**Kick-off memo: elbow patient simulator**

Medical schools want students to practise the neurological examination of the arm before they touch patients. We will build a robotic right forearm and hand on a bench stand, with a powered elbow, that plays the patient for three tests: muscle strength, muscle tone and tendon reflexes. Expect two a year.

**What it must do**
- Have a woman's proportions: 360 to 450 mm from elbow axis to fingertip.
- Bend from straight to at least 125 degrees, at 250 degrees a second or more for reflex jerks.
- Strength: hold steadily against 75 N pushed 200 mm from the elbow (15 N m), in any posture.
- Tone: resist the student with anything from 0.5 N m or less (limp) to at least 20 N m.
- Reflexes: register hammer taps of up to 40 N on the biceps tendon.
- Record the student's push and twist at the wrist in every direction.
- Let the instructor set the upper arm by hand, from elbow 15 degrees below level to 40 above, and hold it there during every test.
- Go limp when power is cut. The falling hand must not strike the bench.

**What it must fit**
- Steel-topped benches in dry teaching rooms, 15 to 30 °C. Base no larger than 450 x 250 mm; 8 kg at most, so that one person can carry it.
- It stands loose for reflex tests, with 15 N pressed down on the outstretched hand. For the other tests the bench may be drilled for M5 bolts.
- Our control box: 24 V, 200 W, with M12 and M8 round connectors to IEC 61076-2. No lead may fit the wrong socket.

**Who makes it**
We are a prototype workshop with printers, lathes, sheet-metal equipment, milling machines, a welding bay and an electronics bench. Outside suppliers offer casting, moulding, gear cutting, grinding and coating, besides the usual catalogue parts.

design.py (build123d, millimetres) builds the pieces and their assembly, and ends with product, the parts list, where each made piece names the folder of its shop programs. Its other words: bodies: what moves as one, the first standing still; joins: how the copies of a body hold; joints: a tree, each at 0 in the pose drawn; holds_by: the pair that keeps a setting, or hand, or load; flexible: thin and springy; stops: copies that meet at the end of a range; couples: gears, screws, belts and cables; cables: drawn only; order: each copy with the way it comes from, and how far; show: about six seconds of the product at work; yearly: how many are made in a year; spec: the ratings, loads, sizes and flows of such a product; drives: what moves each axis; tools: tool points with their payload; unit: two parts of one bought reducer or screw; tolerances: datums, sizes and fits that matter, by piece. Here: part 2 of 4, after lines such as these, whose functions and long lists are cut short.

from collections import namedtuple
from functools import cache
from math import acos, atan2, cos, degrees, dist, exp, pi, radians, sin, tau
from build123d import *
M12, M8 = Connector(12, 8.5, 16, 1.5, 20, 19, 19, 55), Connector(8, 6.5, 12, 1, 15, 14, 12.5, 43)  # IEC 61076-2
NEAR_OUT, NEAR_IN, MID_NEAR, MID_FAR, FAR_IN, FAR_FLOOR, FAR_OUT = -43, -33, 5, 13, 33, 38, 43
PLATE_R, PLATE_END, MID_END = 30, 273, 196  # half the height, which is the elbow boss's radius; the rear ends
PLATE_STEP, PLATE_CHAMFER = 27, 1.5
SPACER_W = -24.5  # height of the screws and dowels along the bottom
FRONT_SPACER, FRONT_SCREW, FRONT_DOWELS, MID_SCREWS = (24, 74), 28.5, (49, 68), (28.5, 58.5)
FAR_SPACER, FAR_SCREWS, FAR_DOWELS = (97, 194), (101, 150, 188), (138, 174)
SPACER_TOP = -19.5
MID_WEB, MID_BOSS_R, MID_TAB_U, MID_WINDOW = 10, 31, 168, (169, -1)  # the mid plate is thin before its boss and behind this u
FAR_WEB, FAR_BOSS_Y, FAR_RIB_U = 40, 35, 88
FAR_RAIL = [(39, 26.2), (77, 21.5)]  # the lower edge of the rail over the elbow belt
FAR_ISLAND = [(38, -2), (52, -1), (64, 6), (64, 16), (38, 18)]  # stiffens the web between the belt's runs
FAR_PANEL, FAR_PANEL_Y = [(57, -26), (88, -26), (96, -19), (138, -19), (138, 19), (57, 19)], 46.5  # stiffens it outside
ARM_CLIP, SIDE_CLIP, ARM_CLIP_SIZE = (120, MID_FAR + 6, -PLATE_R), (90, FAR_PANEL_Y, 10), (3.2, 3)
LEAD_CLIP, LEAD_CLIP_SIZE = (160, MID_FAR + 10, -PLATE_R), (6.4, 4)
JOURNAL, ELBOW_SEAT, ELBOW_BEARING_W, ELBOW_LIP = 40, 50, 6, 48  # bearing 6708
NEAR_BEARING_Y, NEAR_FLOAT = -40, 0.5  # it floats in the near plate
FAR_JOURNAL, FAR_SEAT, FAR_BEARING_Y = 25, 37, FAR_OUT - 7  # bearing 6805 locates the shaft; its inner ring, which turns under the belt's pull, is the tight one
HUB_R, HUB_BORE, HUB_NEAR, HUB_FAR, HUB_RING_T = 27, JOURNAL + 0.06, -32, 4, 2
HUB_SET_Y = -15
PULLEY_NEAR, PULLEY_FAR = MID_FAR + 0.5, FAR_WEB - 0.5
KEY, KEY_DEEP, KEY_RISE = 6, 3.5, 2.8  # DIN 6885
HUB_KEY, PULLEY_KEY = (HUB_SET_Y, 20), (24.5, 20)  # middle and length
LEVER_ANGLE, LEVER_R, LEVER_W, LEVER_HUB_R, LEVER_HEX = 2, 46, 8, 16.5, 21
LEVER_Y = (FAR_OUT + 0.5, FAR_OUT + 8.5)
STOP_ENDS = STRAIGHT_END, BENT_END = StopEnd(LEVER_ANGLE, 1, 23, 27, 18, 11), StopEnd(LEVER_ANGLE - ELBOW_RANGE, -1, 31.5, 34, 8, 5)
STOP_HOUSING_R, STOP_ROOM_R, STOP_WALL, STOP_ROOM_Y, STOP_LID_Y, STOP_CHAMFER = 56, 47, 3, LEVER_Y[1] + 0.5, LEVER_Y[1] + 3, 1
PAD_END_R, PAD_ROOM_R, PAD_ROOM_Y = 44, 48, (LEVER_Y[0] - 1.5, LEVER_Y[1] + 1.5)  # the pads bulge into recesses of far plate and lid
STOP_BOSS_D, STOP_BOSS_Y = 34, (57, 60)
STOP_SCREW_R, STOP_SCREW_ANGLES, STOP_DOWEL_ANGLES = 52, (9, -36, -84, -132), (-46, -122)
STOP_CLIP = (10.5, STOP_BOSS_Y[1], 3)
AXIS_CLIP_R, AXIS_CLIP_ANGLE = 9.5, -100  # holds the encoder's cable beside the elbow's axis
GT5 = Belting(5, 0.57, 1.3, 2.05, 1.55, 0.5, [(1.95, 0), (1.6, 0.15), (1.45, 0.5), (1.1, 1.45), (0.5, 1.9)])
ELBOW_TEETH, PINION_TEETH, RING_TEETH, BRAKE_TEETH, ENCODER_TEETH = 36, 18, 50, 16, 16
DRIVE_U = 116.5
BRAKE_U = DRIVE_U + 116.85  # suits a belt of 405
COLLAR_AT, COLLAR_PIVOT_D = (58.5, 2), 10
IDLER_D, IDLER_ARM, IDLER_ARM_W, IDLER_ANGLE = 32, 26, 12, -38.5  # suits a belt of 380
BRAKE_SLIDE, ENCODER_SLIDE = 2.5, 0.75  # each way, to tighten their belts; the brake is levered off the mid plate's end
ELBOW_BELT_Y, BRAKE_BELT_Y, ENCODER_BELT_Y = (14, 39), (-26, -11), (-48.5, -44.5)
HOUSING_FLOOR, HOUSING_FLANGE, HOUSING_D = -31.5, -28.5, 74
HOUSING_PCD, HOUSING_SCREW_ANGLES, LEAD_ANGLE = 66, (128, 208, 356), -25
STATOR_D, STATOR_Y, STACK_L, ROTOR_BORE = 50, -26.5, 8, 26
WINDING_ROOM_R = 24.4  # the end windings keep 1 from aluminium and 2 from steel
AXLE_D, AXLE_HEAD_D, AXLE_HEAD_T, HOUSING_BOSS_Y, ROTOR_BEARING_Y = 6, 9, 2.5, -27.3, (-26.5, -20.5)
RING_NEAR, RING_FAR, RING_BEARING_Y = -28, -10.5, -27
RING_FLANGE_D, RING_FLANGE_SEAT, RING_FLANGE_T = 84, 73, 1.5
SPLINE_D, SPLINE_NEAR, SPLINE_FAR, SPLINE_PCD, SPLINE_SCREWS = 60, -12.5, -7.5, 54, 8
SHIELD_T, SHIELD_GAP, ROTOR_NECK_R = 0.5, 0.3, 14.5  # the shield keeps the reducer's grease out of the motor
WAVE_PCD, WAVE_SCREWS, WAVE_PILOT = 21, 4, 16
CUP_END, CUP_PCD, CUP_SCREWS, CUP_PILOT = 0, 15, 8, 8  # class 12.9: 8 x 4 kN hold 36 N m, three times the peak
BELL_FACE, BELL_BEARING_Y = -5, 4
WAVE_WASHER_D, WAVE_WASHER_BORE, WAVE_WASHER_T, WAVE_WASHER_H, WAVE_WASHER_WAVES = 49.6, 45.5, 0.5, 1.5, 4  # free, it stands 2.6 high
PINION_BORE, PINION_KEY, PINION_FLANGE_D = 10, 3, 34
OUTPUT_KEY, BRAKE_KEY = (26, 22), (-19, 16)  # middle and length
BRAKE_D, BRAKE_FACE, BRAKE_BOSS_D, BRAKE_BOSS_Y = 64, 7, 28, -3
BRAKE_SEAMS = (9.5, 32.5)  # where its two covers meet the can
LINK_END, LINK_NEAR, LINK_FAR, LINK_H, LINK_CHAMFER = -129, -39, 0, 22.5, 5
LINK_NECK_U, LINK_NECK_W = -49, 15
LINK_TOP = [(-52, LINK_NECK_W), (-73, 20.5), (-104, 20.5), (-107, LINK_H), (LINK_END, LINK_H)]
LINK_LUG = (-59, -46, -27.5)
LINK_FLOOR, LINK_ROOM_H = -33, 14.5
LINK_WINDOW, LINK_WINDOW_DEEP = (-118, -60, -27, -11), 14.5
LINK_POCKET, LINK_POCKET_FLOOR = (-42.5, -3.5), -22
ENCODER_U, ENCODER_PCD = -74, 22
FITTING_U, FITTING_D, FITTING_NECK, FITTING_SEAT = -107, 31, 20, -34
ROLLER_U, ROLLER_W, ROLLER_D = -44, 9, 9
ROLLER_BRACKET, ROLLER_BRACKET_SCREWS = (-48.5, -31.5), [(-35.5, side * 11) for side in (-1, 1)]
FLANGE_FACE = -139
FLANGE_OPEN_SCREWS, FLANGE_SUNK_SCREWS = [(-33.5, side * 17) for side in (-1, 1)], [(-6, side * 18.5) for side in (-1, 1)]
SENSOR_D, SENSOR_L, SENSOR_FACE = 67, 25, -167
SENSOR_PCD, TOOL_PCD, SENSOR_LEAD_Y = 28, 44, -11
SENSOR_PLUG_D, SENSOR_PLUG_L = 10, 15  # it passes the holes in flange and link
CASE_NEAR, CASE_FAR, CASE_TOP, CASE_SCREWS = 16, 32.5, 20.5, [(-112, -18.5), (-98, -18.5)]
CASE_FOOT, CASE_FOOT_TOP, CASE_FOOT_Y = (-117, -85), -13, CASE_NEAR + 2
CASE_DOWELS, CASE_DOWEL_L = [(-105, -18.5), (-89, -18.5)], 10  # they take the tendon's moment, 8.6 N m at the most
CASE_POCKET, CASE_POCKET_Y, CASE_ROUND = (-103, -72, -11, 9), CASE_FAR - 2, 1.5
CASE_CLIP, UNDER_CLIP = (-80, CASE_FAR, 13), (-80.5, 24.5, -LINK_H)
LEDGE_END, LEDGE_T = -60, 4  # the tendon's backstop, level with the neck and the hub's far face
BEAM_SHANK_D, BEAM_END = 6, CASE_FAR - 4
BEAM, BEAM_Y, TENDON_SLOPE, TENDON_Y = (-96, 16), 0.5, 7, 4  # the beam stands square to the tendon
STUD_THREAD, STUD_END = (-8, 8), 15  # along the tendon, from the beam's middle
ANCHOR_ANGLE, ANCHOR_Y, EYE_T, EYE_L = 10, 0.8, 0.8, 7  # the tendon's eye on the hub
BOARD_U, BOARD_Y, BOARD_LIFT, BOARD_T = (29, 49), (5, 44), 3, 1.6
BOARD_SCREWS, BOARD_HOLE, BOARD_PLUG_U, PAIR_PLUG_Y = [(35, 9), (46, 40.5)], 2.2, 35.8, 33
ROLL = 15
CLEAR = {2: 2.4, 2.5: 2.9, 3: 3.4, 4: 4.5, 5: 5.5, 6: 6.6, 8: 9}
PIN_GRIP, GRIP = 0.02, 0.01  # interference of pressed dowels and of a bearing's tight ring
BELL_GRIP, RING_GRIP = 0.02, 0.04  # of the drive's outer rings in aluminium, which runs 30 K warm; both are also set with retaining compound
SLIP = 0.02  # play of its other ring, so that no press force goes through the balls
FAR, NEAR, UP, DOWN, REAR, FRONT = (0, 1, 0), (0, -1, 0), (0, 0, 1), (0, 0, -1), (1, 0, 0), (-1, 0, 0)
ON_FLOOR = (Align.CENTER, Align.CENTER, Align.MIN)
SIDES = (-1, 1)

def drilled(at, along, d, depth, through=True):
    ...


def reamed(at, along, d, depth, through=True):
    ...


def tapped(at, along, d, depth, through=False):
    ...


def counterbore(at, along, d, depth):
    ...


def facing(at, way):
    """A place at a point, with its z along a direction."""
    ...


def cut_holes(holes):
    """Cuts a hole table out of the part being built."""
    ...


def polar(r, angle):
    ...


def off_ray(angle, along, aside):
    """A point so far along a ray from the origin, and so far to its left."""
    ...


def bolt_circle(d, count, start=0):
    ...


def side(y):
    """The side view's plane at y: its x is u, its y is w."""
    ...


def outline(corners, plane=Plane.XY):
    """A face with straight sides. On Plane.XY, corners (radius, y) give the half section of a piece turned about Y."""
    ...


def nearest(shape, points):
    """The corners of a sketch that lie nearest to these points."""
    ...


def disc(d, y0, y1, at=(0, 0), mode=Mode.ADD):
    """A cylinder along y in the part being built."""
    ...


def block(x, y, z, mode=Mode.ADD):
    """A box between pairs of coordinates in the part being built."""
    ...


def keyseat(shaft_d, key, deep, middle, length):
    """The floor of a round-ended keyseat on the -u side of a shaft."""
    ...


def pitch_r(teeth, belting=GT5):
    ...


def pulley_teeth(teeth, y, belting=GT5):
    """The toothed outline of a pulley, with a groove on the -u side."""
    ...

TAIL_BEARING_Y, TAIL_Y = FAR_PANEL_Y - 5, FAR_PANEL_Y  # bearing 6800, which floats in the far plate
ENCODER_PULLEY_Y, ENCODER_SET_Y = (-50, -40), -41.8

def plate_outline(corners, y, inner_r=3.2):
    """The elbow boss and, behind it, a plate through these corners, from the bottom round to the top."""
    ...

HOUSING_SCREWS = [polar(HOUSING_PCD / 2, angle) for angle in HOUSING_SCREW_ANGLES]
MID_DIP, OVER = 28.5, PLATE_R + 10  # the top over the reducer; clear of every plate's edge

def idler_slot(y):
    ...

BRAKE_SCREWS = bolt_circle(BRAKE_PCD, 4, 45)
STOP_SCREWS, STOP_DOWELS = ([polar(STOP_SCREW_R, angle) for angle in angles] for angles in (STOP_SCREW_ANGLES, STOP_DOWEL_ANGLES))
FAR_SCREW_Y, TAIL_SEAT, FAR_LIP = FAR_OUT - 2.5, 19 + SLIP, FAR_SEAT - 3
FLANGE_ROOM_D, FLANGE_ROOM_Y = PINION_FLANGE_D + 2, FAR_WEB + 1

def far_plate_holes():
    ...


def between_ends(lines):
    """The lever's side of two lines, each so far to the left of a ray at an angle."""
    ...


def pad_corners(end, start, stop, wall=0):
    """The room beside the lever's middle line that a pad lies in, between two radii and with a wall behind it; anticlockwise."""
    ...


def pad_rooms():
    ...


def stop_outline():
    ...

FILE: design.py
def far_outline():
    land = BOARD_SCREWS[1][0]  # the board's far screw stands on it
    top = [(PLATE_END, PLATE_R), (170, PLATE_R), (167, PLATE_STEP), (105, PLATE_STEP), (102, PLATE_R), (79, PLATE_R), (75, PLATE_STEP), (land + 6, PLATE_STEP), (land + 3, PLATE_R),
           (land - 3, PLATE_R), (land - 6, PLATE_STEP), (BOARD_U[0], PLATE_STEP), (BOARD_U[0] - 4, PLATE_R), (0, PLATE_R)]
    with BuildSketch(side(FAR_IN)) as plate:
        add(side(FAR_IN).to_local_coords(plate_outline([(PLATE_END, -PLATE_R), *top], FAR_IN)))
        add(stop_outline())  # the apron under the stop housing
        Polygon(*pad_corners(BENT_END, 0, PAD_END_R, STOP_WALL), align=None)
        fillet(nearest(plate, [(STOP_HOUSING_R - 10, -PLATE_R), polar(PLATE_R, BENT_END.angle - 30)]), 5)
    return plate.sketch


def far_rooms():
    """Room for the elbow belt, and a pocket before the brake."""
    with BuildSketch(side(FAR_IN)) as rooms:
        Polygon((-2 * OVER, -2 * OVER), (FAR_SPACER[0], -2 * OVER), (FAR_SPACER[0], SPACER_TOP), (140, SPACER_TOP), (140, 20), (103, 20), (103, OVER), (-2 * OVER, OVER), align=None)
        Polygon((170, OVER), (170, -12), (192, -12), (192, OVER), align=None)
        fillet(nearest(rooms, [(140, SPACER_TOP), (140, 20), (170, -12), (192, -12)]), 3.2)
    return rooms.sketch


def far_bosses():
    """The bearing's boss, the lands for the stop housing's screws, and the rib over the belt."""
    with BuildSketch(side(FAR_BOSS_Y)) as bosses:
        Polygon(*FAR_ISLAND, align=None)
        fillet(bosses.vertices(), 3)
        Circle(FAR_SEAT / 2 + 2)
        SlotArc(Edge.make_circle(STOP_SCREW_R - 0.5, start_angle=STOP_SCREW_ANGLES[-1], end_angle=STOP_SCREW_ANGLES[1]), 2 * (STOP_HOUSING_R - STOP_SCREW_R + 0.5))
        with Locations((FAR_RIB_U, PLATE_R)):
            RectangleRounded(8, 18, 2)
    return bosses.sketch


def make_far_plate():
    with BuildPart() as plate:
        extrude(far_outline(), amount=FAR_OUT - FAR_IN, dir=FAR)
        extrude(far_rooms(), amount=FAR_WEB - FAR_IN, dir=FAR, mode=Mode.SUBTRACT)
        disc(BRAKE_D + 2 * BRAKE_SLIDE + 1, FAR_IN, FAR_FLOOR, (BRAKE_U, 0), Mode.SUBTRACT)
        extrude(far_bosses(), amount=FAR_WEB - FAR_BOSS_Y, dir=FAR)
        extrude(outline([*FAR_RAIL, *[(u, OVER) for u, _ in FAR_RAIL[::-1]]], side(FAR_FLOOR)), amount=FAR_WEB - FAR_FLOOR, dir=FAR)
        extrude(far_outline(), amount=FAR_OUT - FAR_IN, dir=FAR, mode=Mode.INTERSECT)
        with BuildSketch(side(FAR_OUT)) as panel:
            Polygon(*FAR_PANEL, align=None)
            fillet(panel.vertices(), 6.5)
        extrude(amount=FAR_PANEL_Y - FAR_OUT, dir=FAR)
        extrude(side(PAD_ROOM_Y[0]) * pad_rooms(), amount=FAR_OUT - PAD_ROOM_Y[0], dir=FAR, mode=Mode.SUBTRACT)
        disc(FAR_SEAT + SLIP, FAR_BEARING_Y, FAR_OUT, mode=Mode.SUBTRACT)
        disc(FAR_LIP, FAR_BOSS_Y, FAR_OUT, mode=Mode.SUBTRACT)
        disc(FLANGE_ROOM_D, FAR_WEB, FLANGE_ROOM_Y, (DRIVE_U, 0), Mode.SUBTRACT)
        disc(TAIL_SEAT, FAR_WEB, FAR_PANEL_Y, (DRIVE_U, 0), Mode.SUBTRACT)
        extrude(idler_slot(FAR_WEB), amount=FAR_PANEL_Y - FAR_WEB, dir=FAR, mode=Mode.SUBTRACT)
        with BuildSketch(side(FAR_FLOOR)):  # the brake's tensioning slots
            with Locations(*[(BRAKE_U + u, w) for u, w in BRAKE_SCREWS]):
                SlotCenterToCenter(2 * BRAKE_SLIDE, CLEAR[4])
        extrude(amount=FAR_OUT - FAR_FLOOR, dir=FAR, mode=Mode.SUBTRACT)
        cut_holes(far_plate_holes())
    return plate.part


def front_spacer_holes():
    ends = ((NEAR_IN, FAR, (FRONT_SCREW,)), (MID_NEAR, NEAR, MID_SCREWS))
    return ([tapped((u, y, SPACER_W), way, 4, 11.5) for y, way, places in ends for u in places]
            + [reamed((u, MID_NEAR, SPACER_W), NEAR, 5 - PIN_GRIP, MID_NEAR - NEAR_IN) for u in FRONT_DOWELS])


def make_front_spacer():
    with BuildPart() as spacer:
        block(FRONT_SPACER, (NEAR_IN, MID_NEAR), (-PLATE_R, SPACER_TOP))
        cut_holes(front_spacer_holes())
    return spacer.part


def far_spacer_holes():
    t = FAR_IN - MID_FAR
    return ([reamed((u, FAR_IN, SPACER_W), NEAR, 4 - PIN_GRIP, t) for u in FAR_DOWELS] + [drilled((u, FAR_IN, SPACER_W), NEAR, CLEAR[4], t) for u in FAR_SCREWS]
            + [tapped(ARM_CLIP, UP, 3, 5), tapped(LEAD_CLIP, UP, 4, 5.5)])


def make_far_spacer():
    with BuildPart() as spacer:
        block(FAR_SPACER, (MID_FAR, FAR_IN), (-PLATE_R, SPACER_TOP))
        cut_holes(far_spacer_holes())
    return spacer.part


def stop_room():
    """The lever's swing, which ends on metal shoulders, and a pocket in which each pad can bulge."""
    shoulders = [(end.angle + end.face * end.give, end.face * LEVER_W / 2) for end in STOP_ENDS]
    with BuildSketch(side(FAR_OUT)) as room:
        Polygon(*between_ends(shoulders), align=None)
        Circle(STOP_ROOM_R, mode=Mode.INTERSECT)
        Circle(LEVER_HUB_R + 0.5)
        fillet(nearest(room, [off_ray(angle, LEVER_HUB_R, aside) for angle, aside in shoulders]), 4.5)
        add(pad_rooms())
    return room.sketch


ROD_SQUARE, NUT_ROOM_D = 6, 29
AXIS_CLIP = tuple(Vector(AXIS_CLIP_R, STOP_BOSS_Y[1], 0).rotate(Axis.Y, -AXIS_CLIP_ANGLE))


def stop_housing_holes():
    t, top = STOP_LID_Y - FAR_OUT, STOP_BOSS_Y[1] - STOP_BOSS_Y[0]
    return ([drilled((u, FAR_OUT, w), FAR, CLEAR[3], t) for u, w in STOP_SCREWS] + [reamed((u, FAR_OUT, w), FAR, 4, t) for u, w in STOP_DOWELS]
            + [drilled((0, STOP_BOSS_Y[1], 0), NEAR, ROD_SQUARE, top)] + [tapped(at, NEAR, 3, top, True) for at in (STOP_CLIP, AXIS_CLIP)])


def make_stop_housing():
    """Closes the stops, backs the far bearing's outer ring, and holds the centre rod by its square"""
    with BuildPart() as housing:
        extrude(side(FAR_OUT) * stop_outline(), amount=STOP_LID_Y - FAR_OUT, dir=FAR)
        chamfer(housing.faces().sort_by(Axis.Y)[-1].edges(), STOP_CHAMFER)
        disc(STOP_BOSS_D, STOP_LID_Y, STOP_BOSS_Y[1])
        extrude(stop_room(), amount=STOP_ROOM_Y - FAR_OUT, dir=FAR, mode=Mode.SUBTRACT)
        extrude(side(STOP_ROOM_Y) * pad_rooms(), amount=PAD_ROOM_Y[1] - STOP_ROOM_Y, dir=FAR, mode=Mode.SUBTRACT)
        disc(NUT_ROOM_D, STOP_ROOM_Y, STOP_BOSS_Y[0], mode=Mode.SUBTRACT)
        cut_holes(stop_housing_holes())
        block((-ROD_SQUARE / 2, ROD_SQUARE / 2), STOP_BOSS_Y, (-ROD_SQUARE / 2, ROD_SQUARE / 2), Mode.SUBTRACT)
    return housing.part


def make_pad(end):
    with BuildPart() as pad:
        Box(PAD_END_R - end.pad_r, LEVER_Y[1] - LEVER_Y[0], end.pad)
    return pad.part


def make_stop_pad():
    return make_pad(STRAIGHT_END)


def make_bend_pad():
    return make_pad(BENT_END)


COLLAR_D, COLLAR_END, COLLAR_TIP, COLLAR_SQUARE, COLLAR_FLANGE_D, COLLAR_ARM_Y = 22, -10, -17, 11, 32, MID_NEAR + 0.5
COLLAR_CHAMFER, COLLAR_PIVOT_Y = 0.6, MID_FAR - 0.2
COLLAR_UP = Vector(UP).rotate(Axis.Y, IDLER_ANGLE)
COLLAR_HOLES = [tapped((IDLER_ARM, COLLAR_ARM_Y, 0), FAR, 6, MID_WEB - COLLAR_ARM_Y, True), drilled(tuple(COLLAR_UP * COLLAR_D / 2 + (0, 1, 0)), tuple(-COLLAR_UP), 2.5, 4, False)]


def make_tensioner_collar():
    """Turns in the mid plate; its arm, along x, carries the idler's screw."""
    with BuildPart() as collar:
        with BuildSketch(side(COLLAR_ARM_Y)) as arm:
            Circle(COLLAR_FLANGE_D / 2)
            SlotCenterPoint((IDLER_ARM / 2, 0), (IDLER_ARM, 0), IDLER_ARM_W)
            fillet(nearest(arm, [(COLLAR_FLANGE_D / 2, way * IDLER_ARM_W / 2) for way in SIDES]), 6.5)
        extrude(amount=MID_WEB - COLLAR_ARM_Y, dir=FAR)
        revolve(outline([(0, COLLAR_END), (COLLAR_D / 2, COLLAR_END, COLLAR_CHAMFER), (COLLAR_D / 2, COLLAR_ARM_Y), (0, COLLAR_ARM_Y)]), Axis.Y)
        disc(COLLAR_PIVOT_D - 0.05, MID_WEB, COLLAR_PIVOT_Y)
        with BuildSketch(side(COLLAR_TIP)):
            Rectangle(COLLAR_SQUARE, COLLAR_SQUARE, rotation=-IDLER_ANGLE)
            Circle(7.5, mode=Mode.INTERSECT)
        extrude(amount=COLLAR_END - COLLAR_TIP, dir=FAR)
        cut_holes(COLLAR_HOLES)
    return collar.part


def make_reflex_board():
    with BuildPart() as board:
        block((0, BOARD_U[1] - BOARD_U[0]), (0, BOARD_Y[1] - BOARD_Y[0]), (0, BOARD_T))
        cut_holes([drilled((u - BOARD_U[0], y - BOARD_Y[0], BOARD_T), DOWN, BOARD_HOLE, BOARD_T) for u, y in BOARD_SCREWS])
    return board.part


# ================================================================ motor, reducer and brake, round their axes
STATOR_END = STATOR_Y + STACK_L
HOUSING = [(AXLE_D / 2, NEAR_IN, 0.3), (HOUSING_D / 2, NEAR_IN, 0.5), (HOUSING_D / 2, HOUSING_FLANGE, 0.5), (29, HOUSING_FLANGE), (29, RING_BEARING_Y), ((55 - SLIP) / 2, RING_BEARING_Y),
           ((55 - SLIP) / 2, STATOR_END, 0.5), (STATOR_D / 2 + 0.02, STATOR_END, 0.4), (STATOR_D / 2 + 0.02, STATOR_Y), (WINDING_ROOM_R, STATOR_Y), (WINDING_ROOM_R, HOUSING_FLOOR), (5, HOUSING_FLOOR),
           (5, HOUSING_BOSS_Y), (4, HOUSING_BOSS_Y), (4, ROTOR_BEARING_Y[0]), (AXLE_D / 2, ROTOR_BEARING_Y[0])]
HOUSING_SEAT = HOUSING_FLANGE - 2
LEAD_SLOT_W, LEAD_SLOT_R, LEAD_SLOT_DEEP = 9, 15, 2.7


def lead_slot():  # the motor's leads lie side by side here, roofed by the flange
    with BuildSketch(side(NEAR_IN)) as slot:
        with Locations(polar(LEAD_SLOT_R + 15, LEAD_ANGLE)):
            SlotOverall(30, LEAD_SLOT_W, rotation=LEAD_ANGLE)
    return slot.sketch


def housing_holes():
    at = [(u, HOUSING_FLANGE, w) for u, w in HOUSING_SCREWS]
    return [drilled(p, NEAR, CLEAR[3], HOUSING_FLANGE - NEAR_IN) for p in at] + [counterbore(p, NEAR, 6, HOUSING_FLANGE - HOUSING_SEAT) for p in at]


def make_motor_housing():
    with BuildPart() as housing:
        revolve(outline(HOUSING), Axis.Y)
        extrude(lead_slot(), amount=LEAD_SLOT_DEEP, dir=FAR, mode=Mode.SUBTRACT)
        cut_holes(housing_holes())
    return housing.part


AXLE_CLIP_Y = ROTOR_BEARING_Y[1] + 5
ROTOR_AXLE = [(0, NEAR_IN - AXLE_HEAD_T), (AXLE_HEAD_D / 2 - 0.02, NEAR_IN - AXLE_HEAD_T, 0.4), (AXLE_HEAD_D / 2 - 0.02, NEAR_IN), (AXLE_D / 2 + 0.015, NEAR_IN),
              (AXLE_D / 2 + 0.015, HOUSING_BOSS_Y), (AXLE_D / 2, ROTOR_BEARING_Y[0]), (AXLE_D / 2, AXLE_CLIP_Y + 2.2, 0.4), (0, AXLE_CLIP_Y + 2.2)]
AXLE_GROOVE = (5.7, AXLE_CLIP_Y, 0.8)  # DIN 471: diameter, y, width


def cut_groove(d, y, width):
    revolve(outline([(d / 2, y), (d, y), (d, y + width), (d / 2, y + width)]), Axis.Y, mode=Mode.SUBTRACT)


def make_rotor_axle():
    with BuildPart() as axle:
        revolve(outline(ROTOR_AXLE), Axis.Y)
        cut_groove(*AXLE_GROOVE)
    return axle.part


ROTOR_NEAR, ROTOR_FAR = STATOR_Y - 2, STATOR_END + 2
ROTOR_SEAT_R, ROTOR_RIB = (13 - GRIP) / 2, (ROTOR_BEARING_Y[0] + 5, ROTOR_BEARING_Y[1])  # the rib lies between the two bearings
ROTOR_HUB = [(ROTOR_SEAT_R, ROTOR_NEAR - 1, 0.3), (7.98, ROTOR_NEAR - 1, 0.3), (7.98, ROTOR_NEAR), (ROTOR_BORE / 2 - 0.02, ROTOR_NEAR, 0.4), (ROTOR_BORE / 2 - 0.02, ROTOR_FAR), (ROTOR_NECK_R, ROTOR_FAR),
             (ROTOR_NECK_R, SPLINE_NEAR, 0.3), (WAVE_PILOT / 2 - 0.01, SPLINE_NEAR), (WAVE_PILOT / 2 - 0.01, SPLINE_NEAR + 1.8, 0.3), (ROTOR_SEAT_R, SPLINE_NEAR + 1.8, 0.3),
             (ROTOR_SEAT_R, ROTOR_RIB[1]), (5.75, ROTOR_RIB[1]), (5.75, ROTOR_RIB[0]), (ROTOR_SEAT_R, ROTOR_RIB[0])]
WAVE_PLACES = bolt_circle(WAVE_PCD, WAVE_SCREWS)
ROTOR_HUB_HOLES = [tapped((u, SPLINE_NEAR, w), NEAR, 2.5, 5) for u, w in WAVE_PLACES]


def make_rotor_hub():
    with BuildPart() as hub:
        revolve(outline(ROTOR_HUB), Axis.Y)
        cut_holes(ROTOR_HUB_HOLES)
    return hub.part


def make_stator_stack():
    with BuildPart() as stack:
        with BuildSketch(side(STATOR_Y)):
            Circle(STATOR_D / 2)
            Circle(17.5, mode=Mode.SUBTRACT)
            with PolarLocations(17.5, 18):
                Rectangle(2.4, 1.2, mode=Mode.SUBTRACT)
        extrude(amount=STACK_L, dir=FAR)
    return stack.part


def make_end_turns():  # the winding's heads on one face of the stack
    with BuildPart() as turns:
        revolve(outline([(18.8, 0), (23.4, 0), (23.4, 4, 1.2), (18.8, 4, 1.2)], Plane.XZ))
        with Locations((0, 0, 1)), PolarLocations(21, 18):
            Box(7, 0.8, 3, align=ON_FLOOR, mode=Mode.SUBTRACT)
    return turns.part


def make_rotor_magnets():
    with BuildPart() as rotor:
        with BuildSketch(side(ROTOR_NEAR)):
            Circle(16.9)
            Circle(ROTOR_BORE / 2, mode=Mode.SUBTRACT)
            with PolarLocations(16.9, 20):
                Rectangle(4.2, 0.5, mode=Mode.SUBTRACT)
        extrude(amount=ROTOR_FAR - ROTOR_NEAR, dir=FAR)
    return rotor.part


def make_rotor_encoder_reader():
    with BuildPart() as reader:
        disc(34, HOUSING_FLOOR, HOUSING_FLOOR + 1)
        disc(10.1, HOUSING_FLOOR, HOUSING_FLOOR + 1, mode=Mode.SUBTRACT)
        block((8, 13), (HOUSING_FLOOR + 1, HOUSING_FLOOR + 1.6), (-2.5, 2.5))
    return reader.part


SPLINE_PLACES, CUP_PLACES = bolt_circle(SPLINE_PCD, SPLINE_SCREWS), bolt_circle(CUP_PCD, CUP_SCREWS)
MESH_R, CUP_BOSS_Y = 21.6, CUP_END - 2  # the fine teeth are drawn as smooth faces
CUP_RIM, SHIELD_Y = SPLINE_NEAR + 0.5, SPLINE_NEAR - SHIELD_T


def make_circular_spline():
    with BuildPart() as spline:
        revolve(outline([(MESH_R + 0.05, SPLINE_NEAR), (SPLINE_D / 2 - 0.01, SPLINE_NEAR, 0.5), (SPLINE_D / 2 - 0.01, SPLINE_FAR, 0.5), (MESH_R + 0.05, SPLINE_FAR)]), Axis.Y)
        cut_holes([drilled((u, SPLINE_NEAR, w), FAR, CLEAR[3], SPLINE_FAR - SPLINE_NEAR) for u, w in SPLINE_PLACES])
    return spline.part


def make_flexspline():
    r = MESH_R - 0.1
    with BuildPart() as cup:
        revolve(outline([(CUP_PILOT / 2, CUP_END), (11.5, CUP_END), (11.5, CUP_END - 0.3), (r, CUP_END - 0.3, 1.2), (r, CUP_RIM), (r - 0.6, CUP_RIM),
                         (r - 0.6, CUP_END - 0.8, 0.9), (11.5, CUP_END - 0.8), (11.5, CUP_BOSS_Y), (CUP_PILOT / 2, CUP_BOSS_Y)]), Axis.Y)
        cut_holes([drilled((u, CUP_END, w), NEAR, CLEAR[3], 2) for u, w in CUP_PLACES])
    return cup.part


def make_wave_generator():
    web, r = SPLINE_NEAR + 2, MESH_R - 0.75
    with BuildPart() as wave:
        revolve(outline([(WAVE_PILOT / 2, SPLINE_NEAR), (14, SPLINE_NEAR), (14, CUP_RIM), (r, CUP_RIM), (r, SPLINE_FAR, 0.3), (19.2, SPLINE_FAR), (19.2, web + 0.5), (16.8, web + 0.5),
                         (16.8, SPLINE_FAR), (14, SPLINE_FAR), (14, web), (WAVE_PILOT / 2, web)]), Axis.Y)
        with Locations(*[facing((u, web + 1.4, w), FAR) for u, w in bolt_circle(36, 23, 4)]):
            Sphere(1.3)
        cut_holes([drilled((u, SPLINE_NEAR, w), FAR, CLEAR[2.5], 2) for u, w in WAVE_PLACES])
    return wave.part


CLAMP_RING_T = 1


def make_clamp_ring():
    with BuildPart() as ring:
        with BuildSketch():
            Circle(11)
            with Locations(*CUP_PLACES):
                Circle(CLEAR[3] / 2, mode=Mode.SUBTRACT)
            Circle(3, mode=Mode.SUBTRACT)
        extrude(amount=CLAMP_RING_T)
    return ring.part


def make_grease_shield():  # clamped under the circular spline, it closes on the rotor hub's neck as a gap seal
    with BuildPart() as shield:
        with BuildSketch():
            Circle(SPLINE_D / 2 - 0.1)
            with Locations(*SPLINE_PLACES):
                Circle(CLEAR[3] / 2, mode=Mode.SUBTRACT)
            Circle(ROTOR_NECK_R + SHIELD_GAP, mode=Mode.SUBTRACT)
        extrude(amount=SHIELD_T)
    return shield.part


def make_ring_flange():
    with BuildPart() as flange:
        with BuildSketch():
            Circle(RING_FLANGE_D / 2)
            Circle(RING_FLANGE_SEAT / 2 + 0.1, mode=Mode.SUBTRACT)
        extrude(amount=RING_FLANGE_T)
    return flange.part


RING_TIP, RING_WEB, RING_FLANGE_Y = pitch_r(RING_TEETH) - GT5.land, STATOR_END + 0.5, RING_NEAR + RING_FLANGE_T
RING_PULLEY = [((68 - RING_GRIP) / 2, RING_NEAR, 0.4), (RING_FLANGE_SEAT / 2, RING_NEAR, 0.3), (RING_FLANGE_SEAT / 2, RING_FLANGE_Y), (RING_TIP, RING_FLANGE_Y), (RING_TIP, RING_FAR),
               (SPLINE_D / 2, RING_FAR, 0.3), (SPLINE_D / 2, SHIELD_Y), (WINDING_ROOM_R, SHIELD_Y), (WINDING_ROOM_R, RING_WEB), (32.7, RING_WEB), (32.7, RING_BEARING_Y + 7),
               ((68 - RING_GRIP) / 2, RING_BEARING_Y + 7)]
RING_PULLEY_HOLES = [tapped((u, SHIELD_Y, w), NEAR, 3, SHIELD_Y - RING_WEB, True) for u, w in SPLINE_PLACES]


def make_ring_pulley():
    with BuildPart() as pulley:
        revolve(outline(RING_PULLEY), Axis.Y)
        extrude(pulley_teeth(RING_TEETH, RING_NEAR), amount=RING_FAR - RING_NEAR, dir=FAR, mode=Mode.INTERSECT)
        cut_holes(RING_PULLEY_HOLES)
    return pulley.part


BELL_RIM, JOURNAL_R = RING_FAR + 0.2, (JOURNAL + GRIP) / 2
# Bearing 6804 locates the output both ways, between the bell's lip and a snap ring SB 32.
BELL_SEAT_R, BELL_LIP_D, BELL_LIP_Y = (32 - BELL_GRIP) / 2, 30, (BELL_BEARING_Y + 7, BELL_BEARING_Y + 8)
SNAP_RING_D, SNAP_RING_BAND, SNAP_RING_T, SNAP_GROOVE_W = 33, 2.3, 1.5, 1.6
SPLINE_BELL = [(SPLINE_D / 2, BELL_RIM, 0.3), (RING_FLANGE_D / 2, BELL_RIM, 0.4), (RING_FLANGE_D / 2, BELL_RIM + 1.8, 0.4), (33, BELL_RIM + 1.8), (33, BELL_FACE, 0.5), (23.9, BELL_FACE),
               (23.9, 3, 0.5), (21.4, 3), (21.4, BELL_BEARING_Y), (JOURNAL_R, BELL_BEARING_Y), (JOURNAL_R, BELL_LIP_Y[1], 0.5), (BELL_LIP_D / 2, BELL_LIP_Y[1], 0.2),
               (BELL_LIP_D / 2, BELL_LIP_Y[0]), (BELL_SEAT_R, BELL_LIP_Y[0]), (BELL_SEAT_R, CUP_END + 1, 0.4), (22.3, CUP_END + 1), (22.3, SPLINE_FAR), (SPLINE_D / 2, SPLINE_FAR)]
SPLINE_BELL_HOLES = [drilled((u, SPLINE_FAR, w), FAR, CLEAR[3], BELL_FACE - SPLINE_FAR) for u, w in SPLINE_PLACES]


def make_spline_bell():
    with BuildPart() as bell:
        revolve(outline(SPLINE_BELL), Axis.Y)
        disc(SNAP_RING_D, BELL_BEARING_Y - SNAP_GROOVE_W, BELL_BEARING_Y, mode=Mode.SUBTRACT)
        cut_holes(SPLINE_BELL_HOLES)
    return bell.part


def make_wave_washer():
    """At its working height; it takes up the reducer's stack and preloads both of the ring's bearings"""
    rise = (WAVE_WASHER_H - WAVE_WASHER_T) / 2
    edges = [Edge.make_spline([(*polar(d / 2, angle), rise + polar(rise, WAVE_WASHER_WAVES * angle)[0]) for angle in range(0, 360, 10)], periodic=True) for d in (WAVE_WASHER_BORE, WAVE_WASHER_D)]
    with BuildPart() as washer:
        extrude(Face.make_surface_from_curves(*edges), amount=WAVE_WASHER_T, dir=UP)
    return washer.part


OUTPUT_SHAFT = [(0, CUP_END - 1.8), (CUP_PILOT / 2 - 0.01, CUP_END - 1.8, 0.3), (CUP_PILOT / 2 - 0.01, CUP_END), (11.5, CUP_END, 0.3), (11.5, BELL_BEARING_Y), ((20 + GRIP) / 2, BELL_BEARING_Y),
                ((20 + GRIP) / 2, BELL_BEARING_Y + 6.8, 0.5), (PINION_BORE / 2, BELL_BEARING_Y + 6.8), (PINION_BORE / 2, TAIL_Y - 0.3, 0.5), (0, TAIL_Y - 0.3)]
OUTPUT_SHAFT_HOLES = [tapped((u, CUP_END, w), FAR, 3, 6) for u, w in CUP_PLACES]
TAIL_HOLE = tapped((0, TAIL_Y - 0.3, 0), NEAR, 4, 8.5)
PINION_KEY_DEEP = 1.8


def make_output_shaft():
    with BuildPart() as shaft:
        revolve(outline(OUTPUT_SHAFT), Axis.Y)
        extrude(keyseat(PINION_BORE, PINION_KEY, PINION_KEY_DEEP, *OUTPUT_KEY), amount=-PINION_KEY, mode=Mode.SUBTRACT)
        cut_holes([*OUTPUT_SHAFT_HOLES, TAIL_HOLE])
    return shaft.part


BRAKE_HOLES = [tapped((u, FAR_FLOOR, w), NEAR, 4, 7) for u, w in BRAKE_SCREWS]


def make_brake_case():
    r, boss = BRAKE_D / 2, BRAKE_BOSS_D / 2
    seams = [corner for y in BRAKE_SEAMS for corner in ((r, y - 0.3), (r - 0.4, y), (r, y + 0.3))]
    with BuildPart() as case:
        revolve(outline([(6.05, BRAKE_BOSS_Y + 1.5), (8.5, BRAKE_BOSS_Y + 1.5), (8.5, BRAKE_BOSS_Y), (boss, BRAKE_BOSS_Y, 0.8), (boss, BRAKE_FACE), (r, BRAKE_FACE, 1),
                         *seams, (r, FAR_FLOOR, 1), (0, FAR_FLOOR), (0, FAR_FLOOR - 4), (6.05, FAR_FLOOR - 4),
                         (6.05, 24.05), (26.05, 24.05), (26.05, 19.95), (6.05, 19.95)]), Axis.Y)
        cut_holes(BRAKE_HOLES)
    return case.part


def make_brake_rotor():
    with BuildPart() as rotor:
        revolve(outline([(0, RING_NEAR - 1), (PINION_BORE / 2, RING_NEAR - 1, 0.5), (PINION_BORE / 2, BRAKE_BOSS_Y - 1), (6, BRAKE_BOSS_Y - 1), (6, 20), (26, 20), (26, 24), (6, 24),
                         (6, FAR_FLOOR - 5), (0, FAR_FLOOR - 5)]), Axis.Y)
        extrude(keyseat(PINION_BORE, PINION_KEY, PINION_KEY_DEEP, *BRAKE_KEY), amount=-PINION_KEY, mode=Mode.SUBTRACT)
    return rotor.part


# ================================================================ elbow and forearm, round the elbow axis
SHAFT_BORE, SHAFT_FLOOR = 9, 7
# A lock nut clamps lever, inner ring and pulley against the shaft's shoulder
NUT_THREAD, NUT_PITCH, NUT_D, NUT_T, NUT_RELIEF = 17, 1, 28, 5, 1.5  # DIN 981, KM3
SHAFT_END, HEX_Y = LEVER_Y[1] + NUT_T, (FAR_OUT - 0.2, LEVER_Y[1] - NUT_RELIEF)
CAP_D, CAP_Y = 34, (NEAR_BEARING_Y + 3, NEAR_BEARING_Y + 6)
FAR_JOURNAL_R = (FAR_JOURNAL + GRIP) / 2

ELBOW_SHAFT = [(CAP_D / 2, NEAR_BEARING_Y, 0.5), (JOURNAL_R, NEAR_BEARING_Y, 0.5), (JOURNAL_R, HUB_FAR), (21.4, HUB_FAR), (21.4, PULLEY_NEAR, 0.3), (FAR_JOURNAL_R, PULLEY_NEAR),
               (FAR_JOURNAL_R, HEX_Y[1], 0.8), (NUT_THREAD / 2, HEX_Y[1]), (NUT_THREAD / 2, SHAFT_END, 0.7), (SHAFT_BORE / 2, SHAFT_END, 0.4), (SHAFT_BORE / 2, SHAFT_FLOOR),
               (14, SHAFT_FLOOR), (14, CAP_Y[1]), (CAP_D / 2, CAP_Y[1])]
ELBOW_GROOVE = (NUT_THREAD - 1.6 * NUT_PITCH, HEX_Y[1], NUT_RELIEF)
ELBOW_KEYSEATS = [(JOURNAL, KEY, KEY_DEEP, *HUB_KEY), (FAR_JOURNAL, KEY, KEY_DEEP, *PULLEY_KEY)]


def make_elbow_shaft():
    with BuildPart() as shaft:
        revolve(outline(ELBOW_SHAFT), Axis.Y)
        cut_groove(*ELBOW_GROOVE)
        with BuildSketch(side(HEX_Y[0])):  # drives the stop lever
            Circle(FAR_JOURNAL)
            RegularPolygon(LEVER_HEX / 2 - 0.015, 6, major_radius=False, rotation=LEVER_ANGLE, mode=Mode.SUBTRACT)
        extrude(amount=HEX_Y[1] - HEX_Y[0], dir=FAR, mode=Mode.SUBTRACT)
        for seat in ELBOW_KEYSEATS:
            extrude(keyseat(*seat), amount=-KEY, mode=Mode.SUBTRACT)
    return shaft.part


FAR_RACE_D = 28.8  # of the far bearing's inner ring


def make_stop_lever():
    with BuildPart() as lever:
        with BuildSketch(side(LEVER_Y[0])) as arm:
            Circle(LEVER_HUB_R)
            Rectangle(LEVER_R, LEVER_W, align=(Align.MIN, Align.CENTER))
            fillet(nearest(arm, [(LEVER_HUB_R, way * LEVER_W / 2) for way in SIDES]), 4.2)
            fillet(arm.vertices().group_by(Axis.X)[-1], 1)
        extrude(amount=LEVER_Y[1] - LEVER_Y[0], dir=FAR)
        disc(FAR_RACE_D, FAR_OUT, LEVER_Y[0])
        with BuildSketch(side(FAR_OUT)):
            RegularPolygon(LEVER_HEX / 2, 6, major_radius=False)
        extrude(amount=LEVER_Y[1] - FAR_OUT, dir=FAR, mode=Mode.SUBTRACT)
    return lever.part


ROD_D, CAP_BORE, CAP_TIP = 8, 10, NEAR_BEARING_Y + 0.5  # the cap's bush steadies the centre rod
SHAFT_CAP = [(CAP_BORE / 2, CAP_TIP), (9, CAP_TIP, 0.5), (9, CAP_Y[0]), (CAP_D / 2 - 0.03, CAP_Y[0], 0.3), (CAP_D / 2 - 0.03, CAP_Y[1], 0.5), (CAP_BORE / 2, CAP_Y[1])]


def make_shaft_cap():
    with BuildPart() as cap:
        revolve(outline(SHAFT_CAP), Axis.Y)
    return cap.part


HUB_RING = [(JOURNAL / 2 + 0.05, 0), (21.4, 0), (21.4, HUB_RING_T), (JOURNAL / 2 + 0.05, HUB_RING_T)]


def make_hub_ring():
    with BuildPart() as ring:
        revolve(outline(HUB_RING), Axis.Y)
    return ring.part


ELBOW_TIP, PULLEY_RECESS_D, PULLEY_RECESS_Y = pitch_r(ELBOW_TEETH) - GT5.land, FAR_SEAT + 6, FAR_BOSS_Y - 0.5  # the far bearing's boss reaches into it
PULLEY_BORE_R = (FAR_JOURNAL - GRIP) / 2  # 0.02 tight on its seat, so that the key doesn't work in reversing
ELBOW_PULLEY = [(PULLEY_BORE_R, PULLEY_NEAR, 0.5), (ELBOW_TIP, PULLEY_NEAR), (ELBOW_TIP, PULLEY_FAR), (PULLEY_RECESS_D / 2, PULLEY_FAR, 0.3), (PULLEY_RECESS_D / 2, FAR_BEARING_Y),
                (PULLEY_BORE_R, FAR_BEARING_Y, 0.3)]
ELBOW_PULLEY_HOLES = [drilled((u, PULLEY_NEAR, w), FAR, 6, PULLEY_RECESS_Y - PULLEY_NEAR) for u, w in bolt_circle(FAR_JOURNAL + 11, 8, 22.5)]


def make_elbow_pulley():
    with BuildPart() as pulley:
        revolve(outline(ELBOW_PULLEY), Axis.Y)
        with BuildSketch(side(PULLEY_RECESS_Y)):  # leaves a nose on the bearing's inner ring
            Circle(PULLEY_RECESS_D / 2)
            Circle(FAR_RACE_D / 2, mode=Mode.SUBTRACT)
        extrude(amount=FAR_BEARING_Y - PULLEY_RECESS_Y, dir=FAR, mode=Mode.SUBTRACT)
        extrude(pulley_teeth(ELBOW_TEETH, PULLEY_NEAR), amount=PULLEY_FAR - PULLEY_NEAR, dir=FAR, mode=Mode.INTERSECT)
        block((-FAR_JOURNAL / 2 - KEY_RISE, 0), (PULLEY_NEAR, PULLEY_FAR), (-KEY / 2, KEY / 2), Mode.SUBTRACT)
        cut_holes(ELBOW_PULLEY_HOLES)
    return pulley.part


ROD_TIP, ROD_END, ROD_SQUARE_Y = ENCODER_PULLEY_Y[0] + 0.3, STOP_BOSS_Y[1] + 6.5, (STOP_BOSS_Y[0], STOP_BOSS_Y[1] - 0.5)
CENTRE_ROD = [(0, ROD_TIP), (2.49, ROD_TIP, 0.3), (2.49, ENCODER_PULLEY_Y[1]), (ROD_D / 2, ENCODER_PULLEY_Y[1]), (ROD_D / 2, ROD_SQUARE_Y[1], 0.5), (2.49, ROD_SQUARE_Y[1]),
              (2.49, ROD_END, 0.6), (0, ROD_END)]
ROD_HOLES, ROD_THREAD = [tapped((0, ROD_TIP, 0), FAR, 2.5, 6)], (5, ROD_END, STOP_BOSS_Y[1] + 0.7)
ROD_FLAT, ROD_FLAT_Y = 2, (ENCODER_SET_Y - 1.5, ENCODER_SET_Y + 1.5)


def make_centre_rod():
    """Stands still in the hollow elbow shaft, and carries the pulley that the encoder's belt rolls round. Square and flat clock the encoder's zero."""
    with BuildPart() as rod:
        revolve(outline(CENTRE_ROD), Axis.Y)
        with BuildSketch(side(ROD_SQUARE_Y[0])):
            Circle(ROD_D)
            Rectangle(ROD_SQUARE - 0.03, ROD_SQUARE - 0.03, mode=Mode.SUBTRACT)
        extrude(amount=ROD_SQUARE_Y[1] - ROD_SQUARE_Y[0], dir=FAR, mode=Mode.SUBTRACT)
        block((-ROD_D, ROD_D), ROD_FLAT_Y, (ROD_FLAT, ROD_D), Mode.SUBTRACT)
        cut_holes(ROD_HOLES)
    return rod.part


ENCODER_SCREWS = [(ENCODER_U + u, w) for u, w in bolt_circle(ENCODER_PCD, 4)]
ANCHOR_WAY = Vector(REAR).rotate(Axis.Y, -ANCHOR_ANGLE)
ANCHOR_HOLE = tapped(tuple(ANCHOR_WAY * HUB_R + (0, ANCHOR_Y, 0)), tuple(-ANCHOR_WAY), 3, 7.2, True)


def link_holes():
    near = [drilled((u, LINK_NEAR, w), FAR, 2, 2, False) for u, w in ((-88.5, 8), (-58, 8), (-117, -19), (-88.5, -19))]
    near += [tapped((u, HUB_NEAR, w), FAR, 3, 6) for u, w in ROLLER_BRACKET_SCREWS]
    end = [tapped((LINK_END, y, w), REAR, 4, 7.5) for y, w in FLANGE_OPEN_SCREWS + FLANGE_SUNK_SCREWS] + [drilled((LINK_END, SENSOR_LEAD_Y, 0), REAR, 12, 7)]
    top = [drilled((u, y, w), DOWN, 2, 2, False) for u, y, w in ((-113, -4, LINK_H), (-113, -30.5, LINK_H), (-87, -30.5, LINK_TOP[1][1]))]
    far = [tapped((u, LINK_FAR, w), NEAR, 3, 8) for u, w in CASE_SCREWS] + [reamed((u, LINK_FAR, w), NEAR, 3 - PIN_GRIP, CASE_DOWEL_L / 2, False) for u, w in CASE_DOWELS]
    return near + end + top + far + [ANCHOR_HOLE, tapped((0, HUB_SET_Y, -HUB_R), UP, 5, 7.5, True)]


def link_outline(y):
    lug_front, lug_rear, lug_w = LINK_LUG
    with BuildSketch(side(y)) as profile:
        Polygon((0, LINK_NECK_W), *LINK_TOP, (LINK_END, -LINK_H), (lug_front, -LINK_H), (lug_front, lug_w), (lug_rear, lug_w), (lug_rear, -LINK_H), (0, -LINK_H), align=None)
        Circle(HUB_R)
        roots = [(lug_front, -LINK_H), (lug_rear, -LINK_H), (-HUB_R, LINK_NECK_W), (-HUB_R / 2, -LINK_H), LINK_TOP[0], LINK_TOP[2]]
        fillet([profile.vertices().sort_by_distance((*root, 0))[0] for root in roots], 4.2)
    return profile.sketch


def hub_and_ledge():
    with BuildSketch(side(LINK_FAR)) as hub:
        with Locations((LEDGE_END / 2, LINK_NECK_W - LEDGE_T / 2)):
            RectangleRounded(-LEDGE_END, LEDGE_T, 1.5)
        Circle(HUB_R)
        fillet(nearest(hub, [(-HUB_R, LINK_NECK_W + 2), (-HUB_R, LINK_NECK_W - LEDGE_T)]), 4.2)
    return hub.sketch


def link_window():
    u0, u1, y0, y1 = LINK_WINDOW
    with BuildSketch(Plane.XY.offset(LINK_H)) as window:
        with Locations(((u0 + u1) / 2, (y0 + y1) / 2)):
            RectangleRounded(u1 - u0, y1 - y0, 4.2)
    return window.sketch


def make_forearm_link():
    with BuildPart() as link:
        extrude(link_outline(LINK_NEAR), amount=LINK_FAR - LINK_NEAR, dir=FAR)
        extrude(hub_and_ledge(), amount=HUB_FAR - LINK_FAR, dir=FAR)
        block((LINK_NECK_U, HUB_R), (LINK_NEAR, HUB_NEAR), (-PLATE_R, PLATE_R), Mode.SUBTRACT)
        corner = [(LINK_NEAR, LINK_H - LINK_CHAMFER), (LINK_NEAR + LINK_CHAMFER, LINK_H), (LINK_NEAR, LINK_H)]
        extrude(outline(corner, Plane.YZ.offset(LINK_END)), amount=LINK_NECK_U - LINK_END, dir=REAR, mode=Mode.SUBTRACT)
        disc(HUB_BORE, HUB_NEAR, HUB_FAR, mode=Mode.SUBTRACT)
        block((-JOURNAL / 2 - KEY_RISE, 0), (HUB_NEAR, HUB_FAR), (-KEY / 2, KEY / 2), Mode.SUBTRACT)
        with BuildSketch(side(LINK_FLOOR)):  # room for the encoder and the sensor's lead
            with Locations(((LINK_END + 6 + ENCODER_U) / 2 + 3, 0)):
                RectangleRounded(ENCODER_U - LINK_END, 2 * LINK_ROOM_H, 5.5)
            with Locations((ENCODER_U, 0)):
                Circle(LINK_ROOM_H + 0.5)
        extrude(amount=LINK_FAR - LINK_FLOOR, dir=FAR, mode=Mode.SUBTRACT)
        with BuildSketch(side(LINK_FAR)):  # lightens the neck
            with Locations(LINK_POCKET):
                RectangleRounded(25, 27, 5.5)
        extrude(amount=LINK_FAR - LINK_POCKET_FLOOR, dir=NEAR, mode=Mode.SUBTRACT)
        extrude(link_window(), amount=-LINK_WINDOW_DEEP, mode=Mode.SUBTRACT)
        with BuildSketch(side(LINK_NEAR)):  # slots for the encoder's pilot and screws
            with Locations((ENCODER_U, 0)):
                SlotCenterToCenter(2 * ENCODER_SLIDE, 12.1)
            with Locations(*ENCODER_SCREWS):
                SlotCenterToCenter(2 * ENCODER_SLIDE, CLEAR[2.5])
        extrude(amount=LINK_FLOOR - LINK_NEAR, dir=FAR, mode=Mode.SUBTRACT)
        disc(FITTING_D, LINK_NEAR, FITTING_SEAT, (FITTING_U, 0), Mode.SUBTRACT)
        disc(FITTING_NECK, LINK_NEAR, LINK_FLOOR, (FITTING_U, 0), Mode.SUBTRACT)
        cut_holes(link_holes())
    return link.part


SENSOR_LEAD_D = 5.5
FITTING_BORE, FITTING_END = SENSOR_LEAD_D + 0.5, LINK_FLOOR + 3.5  # it is threaded on before the plug is wired, and stays on its cable
CABLE_FITTING = [(FITTING_BORE / 2, LINK_NEAR - 7), (5.5, LINK_NEAR - 7, 1), (5.5, LINK_NEAR + 1.5), (FITTING_D / 2 - 0.15, LINK_NEAR + 1.5, 0.5), (FITTING_D / 2 - 0.15, FITTING_SEAT, 0.4),
                 (FITTING_NECK / 2 - 0.08, FITTING_SEAT), (FITTING_NECK / 2 - 0.08, FITTING_END, 0.6), (FITTING_BORE / 2, FITTING_END)]
CIRCLIP_GROOVE, CIRCLIP_SLOT = 19, 1.3  # DIN 471, 20 x 1.2
FITTING_GROOVE = (CIRCLIP_GROOVE, LINK_FLOOR, CIRCLIP_SLOT)


def make_cable_fitting():
    with BuildPart() as fitting:
        revolve(outline(CABLE_FITTING), Axis.Y)
        cut_groove(*FITTING_GROOVE)
    return fitting.part


def make_cable_tie():  # drawn tight round the sensor's cable behind the fitting, it takes the pull
    r = SENSOR_LEAD_D / 2
    with BuildPart() as tie:
        disc(2 * r + 2, 0, 2.5)
        block((r, r + 3.6), (0, 4.7), (-2.5, 2.5))
        disc(2 * r, 0, 4.7, mode=Mode.SUBTRACT)
    return tie.part


ENCODER_HOLES = [tapped((u - ENCODER_U, LINK_FLOOR, w), FAR, 2.5, 6) for u, w in ENCODER_SCREWS]


def make_encoder_body():
    with BuildPart() as body:
        revolve(outline([(2.55, LINK_FLOOR - 4), (5.98, LINK_FLOOR - 4, 0.4), (5.98, LINK_FLOOR), (14, LINK_FLOOR, 0.5), (14, CASE_NEAR - 0.5, 1),
                         (0, CASE_NEAR - 0.5), (0, -19), (2.55, -19), (2.55, -24.95), (4.05, -24.95), (4.05, -28.05), (2.55, -28.05)]), Axis.Y)
        cut_holes(ENCODER_HOLES)
    return body.part


def make_encoder_shaft():
    tip = ENCODER_PULLEY_Y[0] + 0.5
    with BuildPart() as shaft:
        revolve(outline([(0, tip), (2.5, tip, 0.4), (2.5, -28), (4, -28), (4, -25), (2.5, -25), (2.5, -20), (0, -20)]), Axis.Y)
        block((-3, 3), (tip, LINK_NEAR), (2, 3), Mode.SUBTRACT)  # flat for the set screw
    return shaft.part


ROLLERS = [(ROLLER_U, way * ROLLER_W) for way in SIDES]
ROLLER_Y = ENCODER_BELT_Y[1] + 0.5


def roller_bracket_holes():
    t = HUB_NEAR - LINK_NEAR
    return [tapped((u, LINK_NEAR, w), FAR, 3, t, True) for u, w in ROLLERS] + [drilled((u, LINK_NEAR, w), FAR, CLEAR[3], t) for u, w in ROLLER_BRACKET_SCREWS]


def make_roller_bracket():
    with BuildPart() as bracket:
        block(ROLLER_BRACKET, (LINK_NEAR, HUB_NEAR), (-LINK_H - 2, LINK_NECK_W))
        fillet(bracket.edges().filter_by(Axis.Y), 1)
        cut_holes(roller_bracket_holes())
    return bracket.part


POST_BORE = 3.2
ROLLER_POST = [(POST_BORE / 2, ROLLER_Y), (2.3, ROLLER_Y), (2.3, ROLLER_Y + 0.5), (4.4, ROLLER_Y + 0.5, 0.3), (4.4, LINK_NEAR), (POST_BORE / 2, LINK_NEAR)]


def make_roller_post():
    with BuildPart() as post:
        revolve(outline(ROLLER_POST), Axis.Y)
    return post.part


SENSOR_PLACES = bolt_circle(SENSOR_PCD, 4, 45)
FLANGE_SCREW_U = FLANGE_FACE + 4.5


def flange_holes():
    t = LINK_END - FLANGE_FACE
    return ([drilled((FLANGE_FACE, y, w), REAR, CLEAR[4], t) for y, w in FLANGE_OPEN_SCREWS + FLANGE_SUNK_SCREWS] + [drilled((FLANGE_FACE, SENSOR_LEAD_Y, 0), REAR, 12, t)]
            + [counterbore((FLANGE_FACE, y, w), REAR, 7.5, FLANGE_SCREW_U - FLANGE_FACE) for y, w in FLANGE_SUNK_SCREWS]
            + [tapped((FLANGE_FACE, y, w), REAR, 4, t, True) for y, w in SENSOR_PLACES] + [reamed((FLANGE_FACE, 0, 0), REAR, 6, t)])


def make_sensor_flange():
    high = LINK_H + 1
    with BuildPart() as flange:
        corners = [(LINK_NEAR, -high), (3, -high), (15, -12), (15, 12), (3, high - 3), (3, high), (LINK_NEAR, high, LINK_CHAMFER)]
        extrude(outline(corners, Plane.YZ.offset(FLANGE_FACE)), amount=LINK_END - FLANGE_FACE, dir=REAR)
        fillet(flange.edges().filter_by(Axis.X).sort_by_distance((LINK_END, 3, high - 3))[0], 4.2)
        cut_holes(flange_holes())
    return flange.part


SENSOR_END, SENSOR_BOLT_U, TOOL_BOSS_U = FLANGE_FACE - SENSOR_L, FLANGE_FACE - 8, SENSOR_FACE + 9
TOOL_PLACES = bolt_circle(TOOL_PCD, 4, 45)
TOOL_HOLES = [tapped((SENSOR_FACE, y, w), REAR, 4, 9, True) for y, w in bolt_circle(TOOL_PCD, 4, 45 + ROLL)]


def along_arm(corners):
    """The half section of a piece turned about X, from corners (radius, u)."""
    return outline([(u, r, *rest) for r, u, *rest in corners])


def make_force_sensor():
    r = SENSOR_D / 2
    with BuildPart() as sensor:
        revolve(along_arm([(0, FLANGE_FACE + 4), (2.98, FLANGE_FACE + 4, 0.4), (2.98, FLANGE_FACE), (r, FLANGE_FACE, 2), (r, SENSOR_END, 0.5), (r - 4, SENSOR_END), (r - 4, TOOL_BOSS_U), (0, TOOL_BOSS_U)]), Axis.X)
        with BuildSketch(Plane.XY.offset(r - 3).rotated((ROLL, 0, 0))):  # cover of the connector
            with Locations((FLANGE_FACE - 12, 0)):
                SlotOverall(20, 9)
        extrude(amount=4.5)
        fillet(sensor.faces(Select.LAST).filter_by(GeomType.PLANE).sort_by(SortBy.AREA)[-1].edges(), 1)
        cut_holes([drilled((FLANGE_FACE, y, w), FRONT, CLEAR[4], SENSOR_L) for y, w in SENSOR_PLACES] + [counterbore((SENSOR_BOLT_U, y, w), FRONT, 8, SENSOR_L) for y, w in SENSOR_PLACES])
        cut_holes([SENSOR_COVER_HOLE, drilled((FLANGE_FACE, SENSOR_LEAD_Y, 0), FRONT, M8.thread, M8.reach + 0.5, False)])
    return sensor.part


def make_sensor_plug():
    r = SENSOR_PLUG_D / 2
    with BuildPart() as plug:
        revolve(along_arm([(0, -M8.reach), (M8.thread / 2, -M8.reach, 0.4), (M8.thread / 2, 0), (r, 0, 0.4), (r, SENSOR_PLUG_L, 1), (0, SENSOR_PLUG_L)]), Axis.X)
    return plug.part


SENSOR_COVER_HOLE = tapped((FLANGE_FACE - 6.5, *polar(SENSOR_D / 2 + 1.5, 90 + ROLL)), (0, *polar(1, ROLL - 90)), 3, 7)


def make_sensor_plate():
    r = SENSOR_D / 2
    with BuildPart() as plate:
        revolve(along_arm([(0, TOOL_BOSS_U), (r - 4.5, TOOL_BOSS_U), (r - 4.5, SENSOR_END - 0.6), (r, SENSOR_END - 0.6), (r, SENSOR_FACE, 0.5), (5, SENSOR_FACE), (5, SENSOR_FACE + 3), (0, SENSOR_FACE + 3)]), Axis.X)
        cut_holes([drilled((SENSOR_FACE, y, w), REAR, 8, 9) for y, w in SENSOR_PLACES] + TOOL_HOLES)
    return plate.part


def case_outline(y, foot=False):
    """The tendon case from the side, without its foot or with it."""
    front, rear = -106, -69
    with BuildSketch(side(y)) as face:
        Polygon((front, -LINK_H), (rear, -LINK_H), (rear, 4), (-74, CASE_TOP), (-102, CASE_TOP), (front, 4), align=None)
        fillet(face.vertices(), 3)
        if foot:
            add(case_foot())
            fillet(nearest(face, [(front, CASE_FOOT_TOP)]), 3.2)
    return face.sketch


def case_foot():
    with BuildSketch() as foot:
        with Locations((sum(CASE_FOOT) / 2, (CASE_FOOT_TOP - LINK_H) / 2)):
            RectangleRounded(CASE_FOOT[1] - CASE_FOOT[0], CASE_FOOT_TOP + LINK_H, 2)
    return foot.sketch


def case_pocket():  # lightens
    u0, u1, w0, w1 = CASE_POCKET
    with BuildSketch(side(CASE_NEAR)) as pocket:
        with Locations(((u0 + u1) / 2, (w0 + w1) / 2)):
            RectangleRounded(u1 - u0, w1 - w0, 4.2)
    return pocket.sketch


def case_holes():
    front, rear = ((u, y, w) for (u, w), y in zip(CASE_SCREWS, (CASE_FOOT_Y, CASE_FAR)))
    far = [drilled(at, NEAR, CLEAR[3], at[1] - LINK_FAR) for at in (front, rear)] + [counterbore(rear, NEAR, 6, CASE_FAR - CASE_FOOT_Y), tapped(CASE_CLIP, NEAR, 3, 5.5)]
    far += [drilled((BEAM[0], CASE_FAR, BEAM[1]), NEAR, 2.8, CASE_FAR - BEAM_END)]  # the leads leave here, clear of the belt when the elbow is bent
    near = [reamed((u, LINK_FAR, w), FAR, 3, CASE_DOWEL_L / 2 + 1, False) for u, w in CASE_DOWELS]
    return far + near + [counterbore((BEAM[0], CASE_NEAR, BEAM[1]), FAR, BEAM_SHANK_D, BEAM_END - CASE_NEAR), tapped(UNDER_CLIP, UP, 3, 5.5)]


def make_tendon_case():
    with BuildPart() as case:
        extrude(case_outline(CASE_NEAR), amount=CASE_FAR - CASE_NEAR, dir=FAR)
        fillet(case.faces().sort_by(Axis.Y)[-1].edges(), CASE_ROUND)
        extrude(case_outline(CASE_NEAR, foot=True), amount=CASE_FOOT_Y - CASE_NEAR, dir=FAR)
        extrude(side(LINK_FAR) * case_foot(), amount=CASE_NEAR - LINK_FAR, dir=FAR)
        extrude(case_pocket(), amount=CASE_POCKET_Y - CASE_NEAR, dir=FAR, mode=Mode.SUBTRACT)
        cut_holes(case_holes())
    return case.part


def make_tendon_beam():  # the stud clocks it while the compound on its shank sets
    with BuildPart() as beam:
        block((-2, 2), (BEAM_Y, CASE_NEAR), (-2, 2))
        disc(BEAM_SHANK_D - 0.04, CASE_NEAR, BEAM_END)
        cut_holes([drilled((0, 11, 2), DOWN, 2.6, 4), drilled((-2, TENDON_Y, 0), REAR, 2.2, 4)])
    return beam.part


def make_tendon_stud():  # swaged on the wire rope
    with BuildPart() as stud:
        revolve(along_arm([(0, STUD_THREAD[0]), (1, STUD_THREAD[0], 0.2), (1, STUD_THREAD[1]), (1.3, STUD_THREAD[1]), (1.3, STUD_END, 0.5), (0, STUD_END)]), Axis.X)
    return stud.part
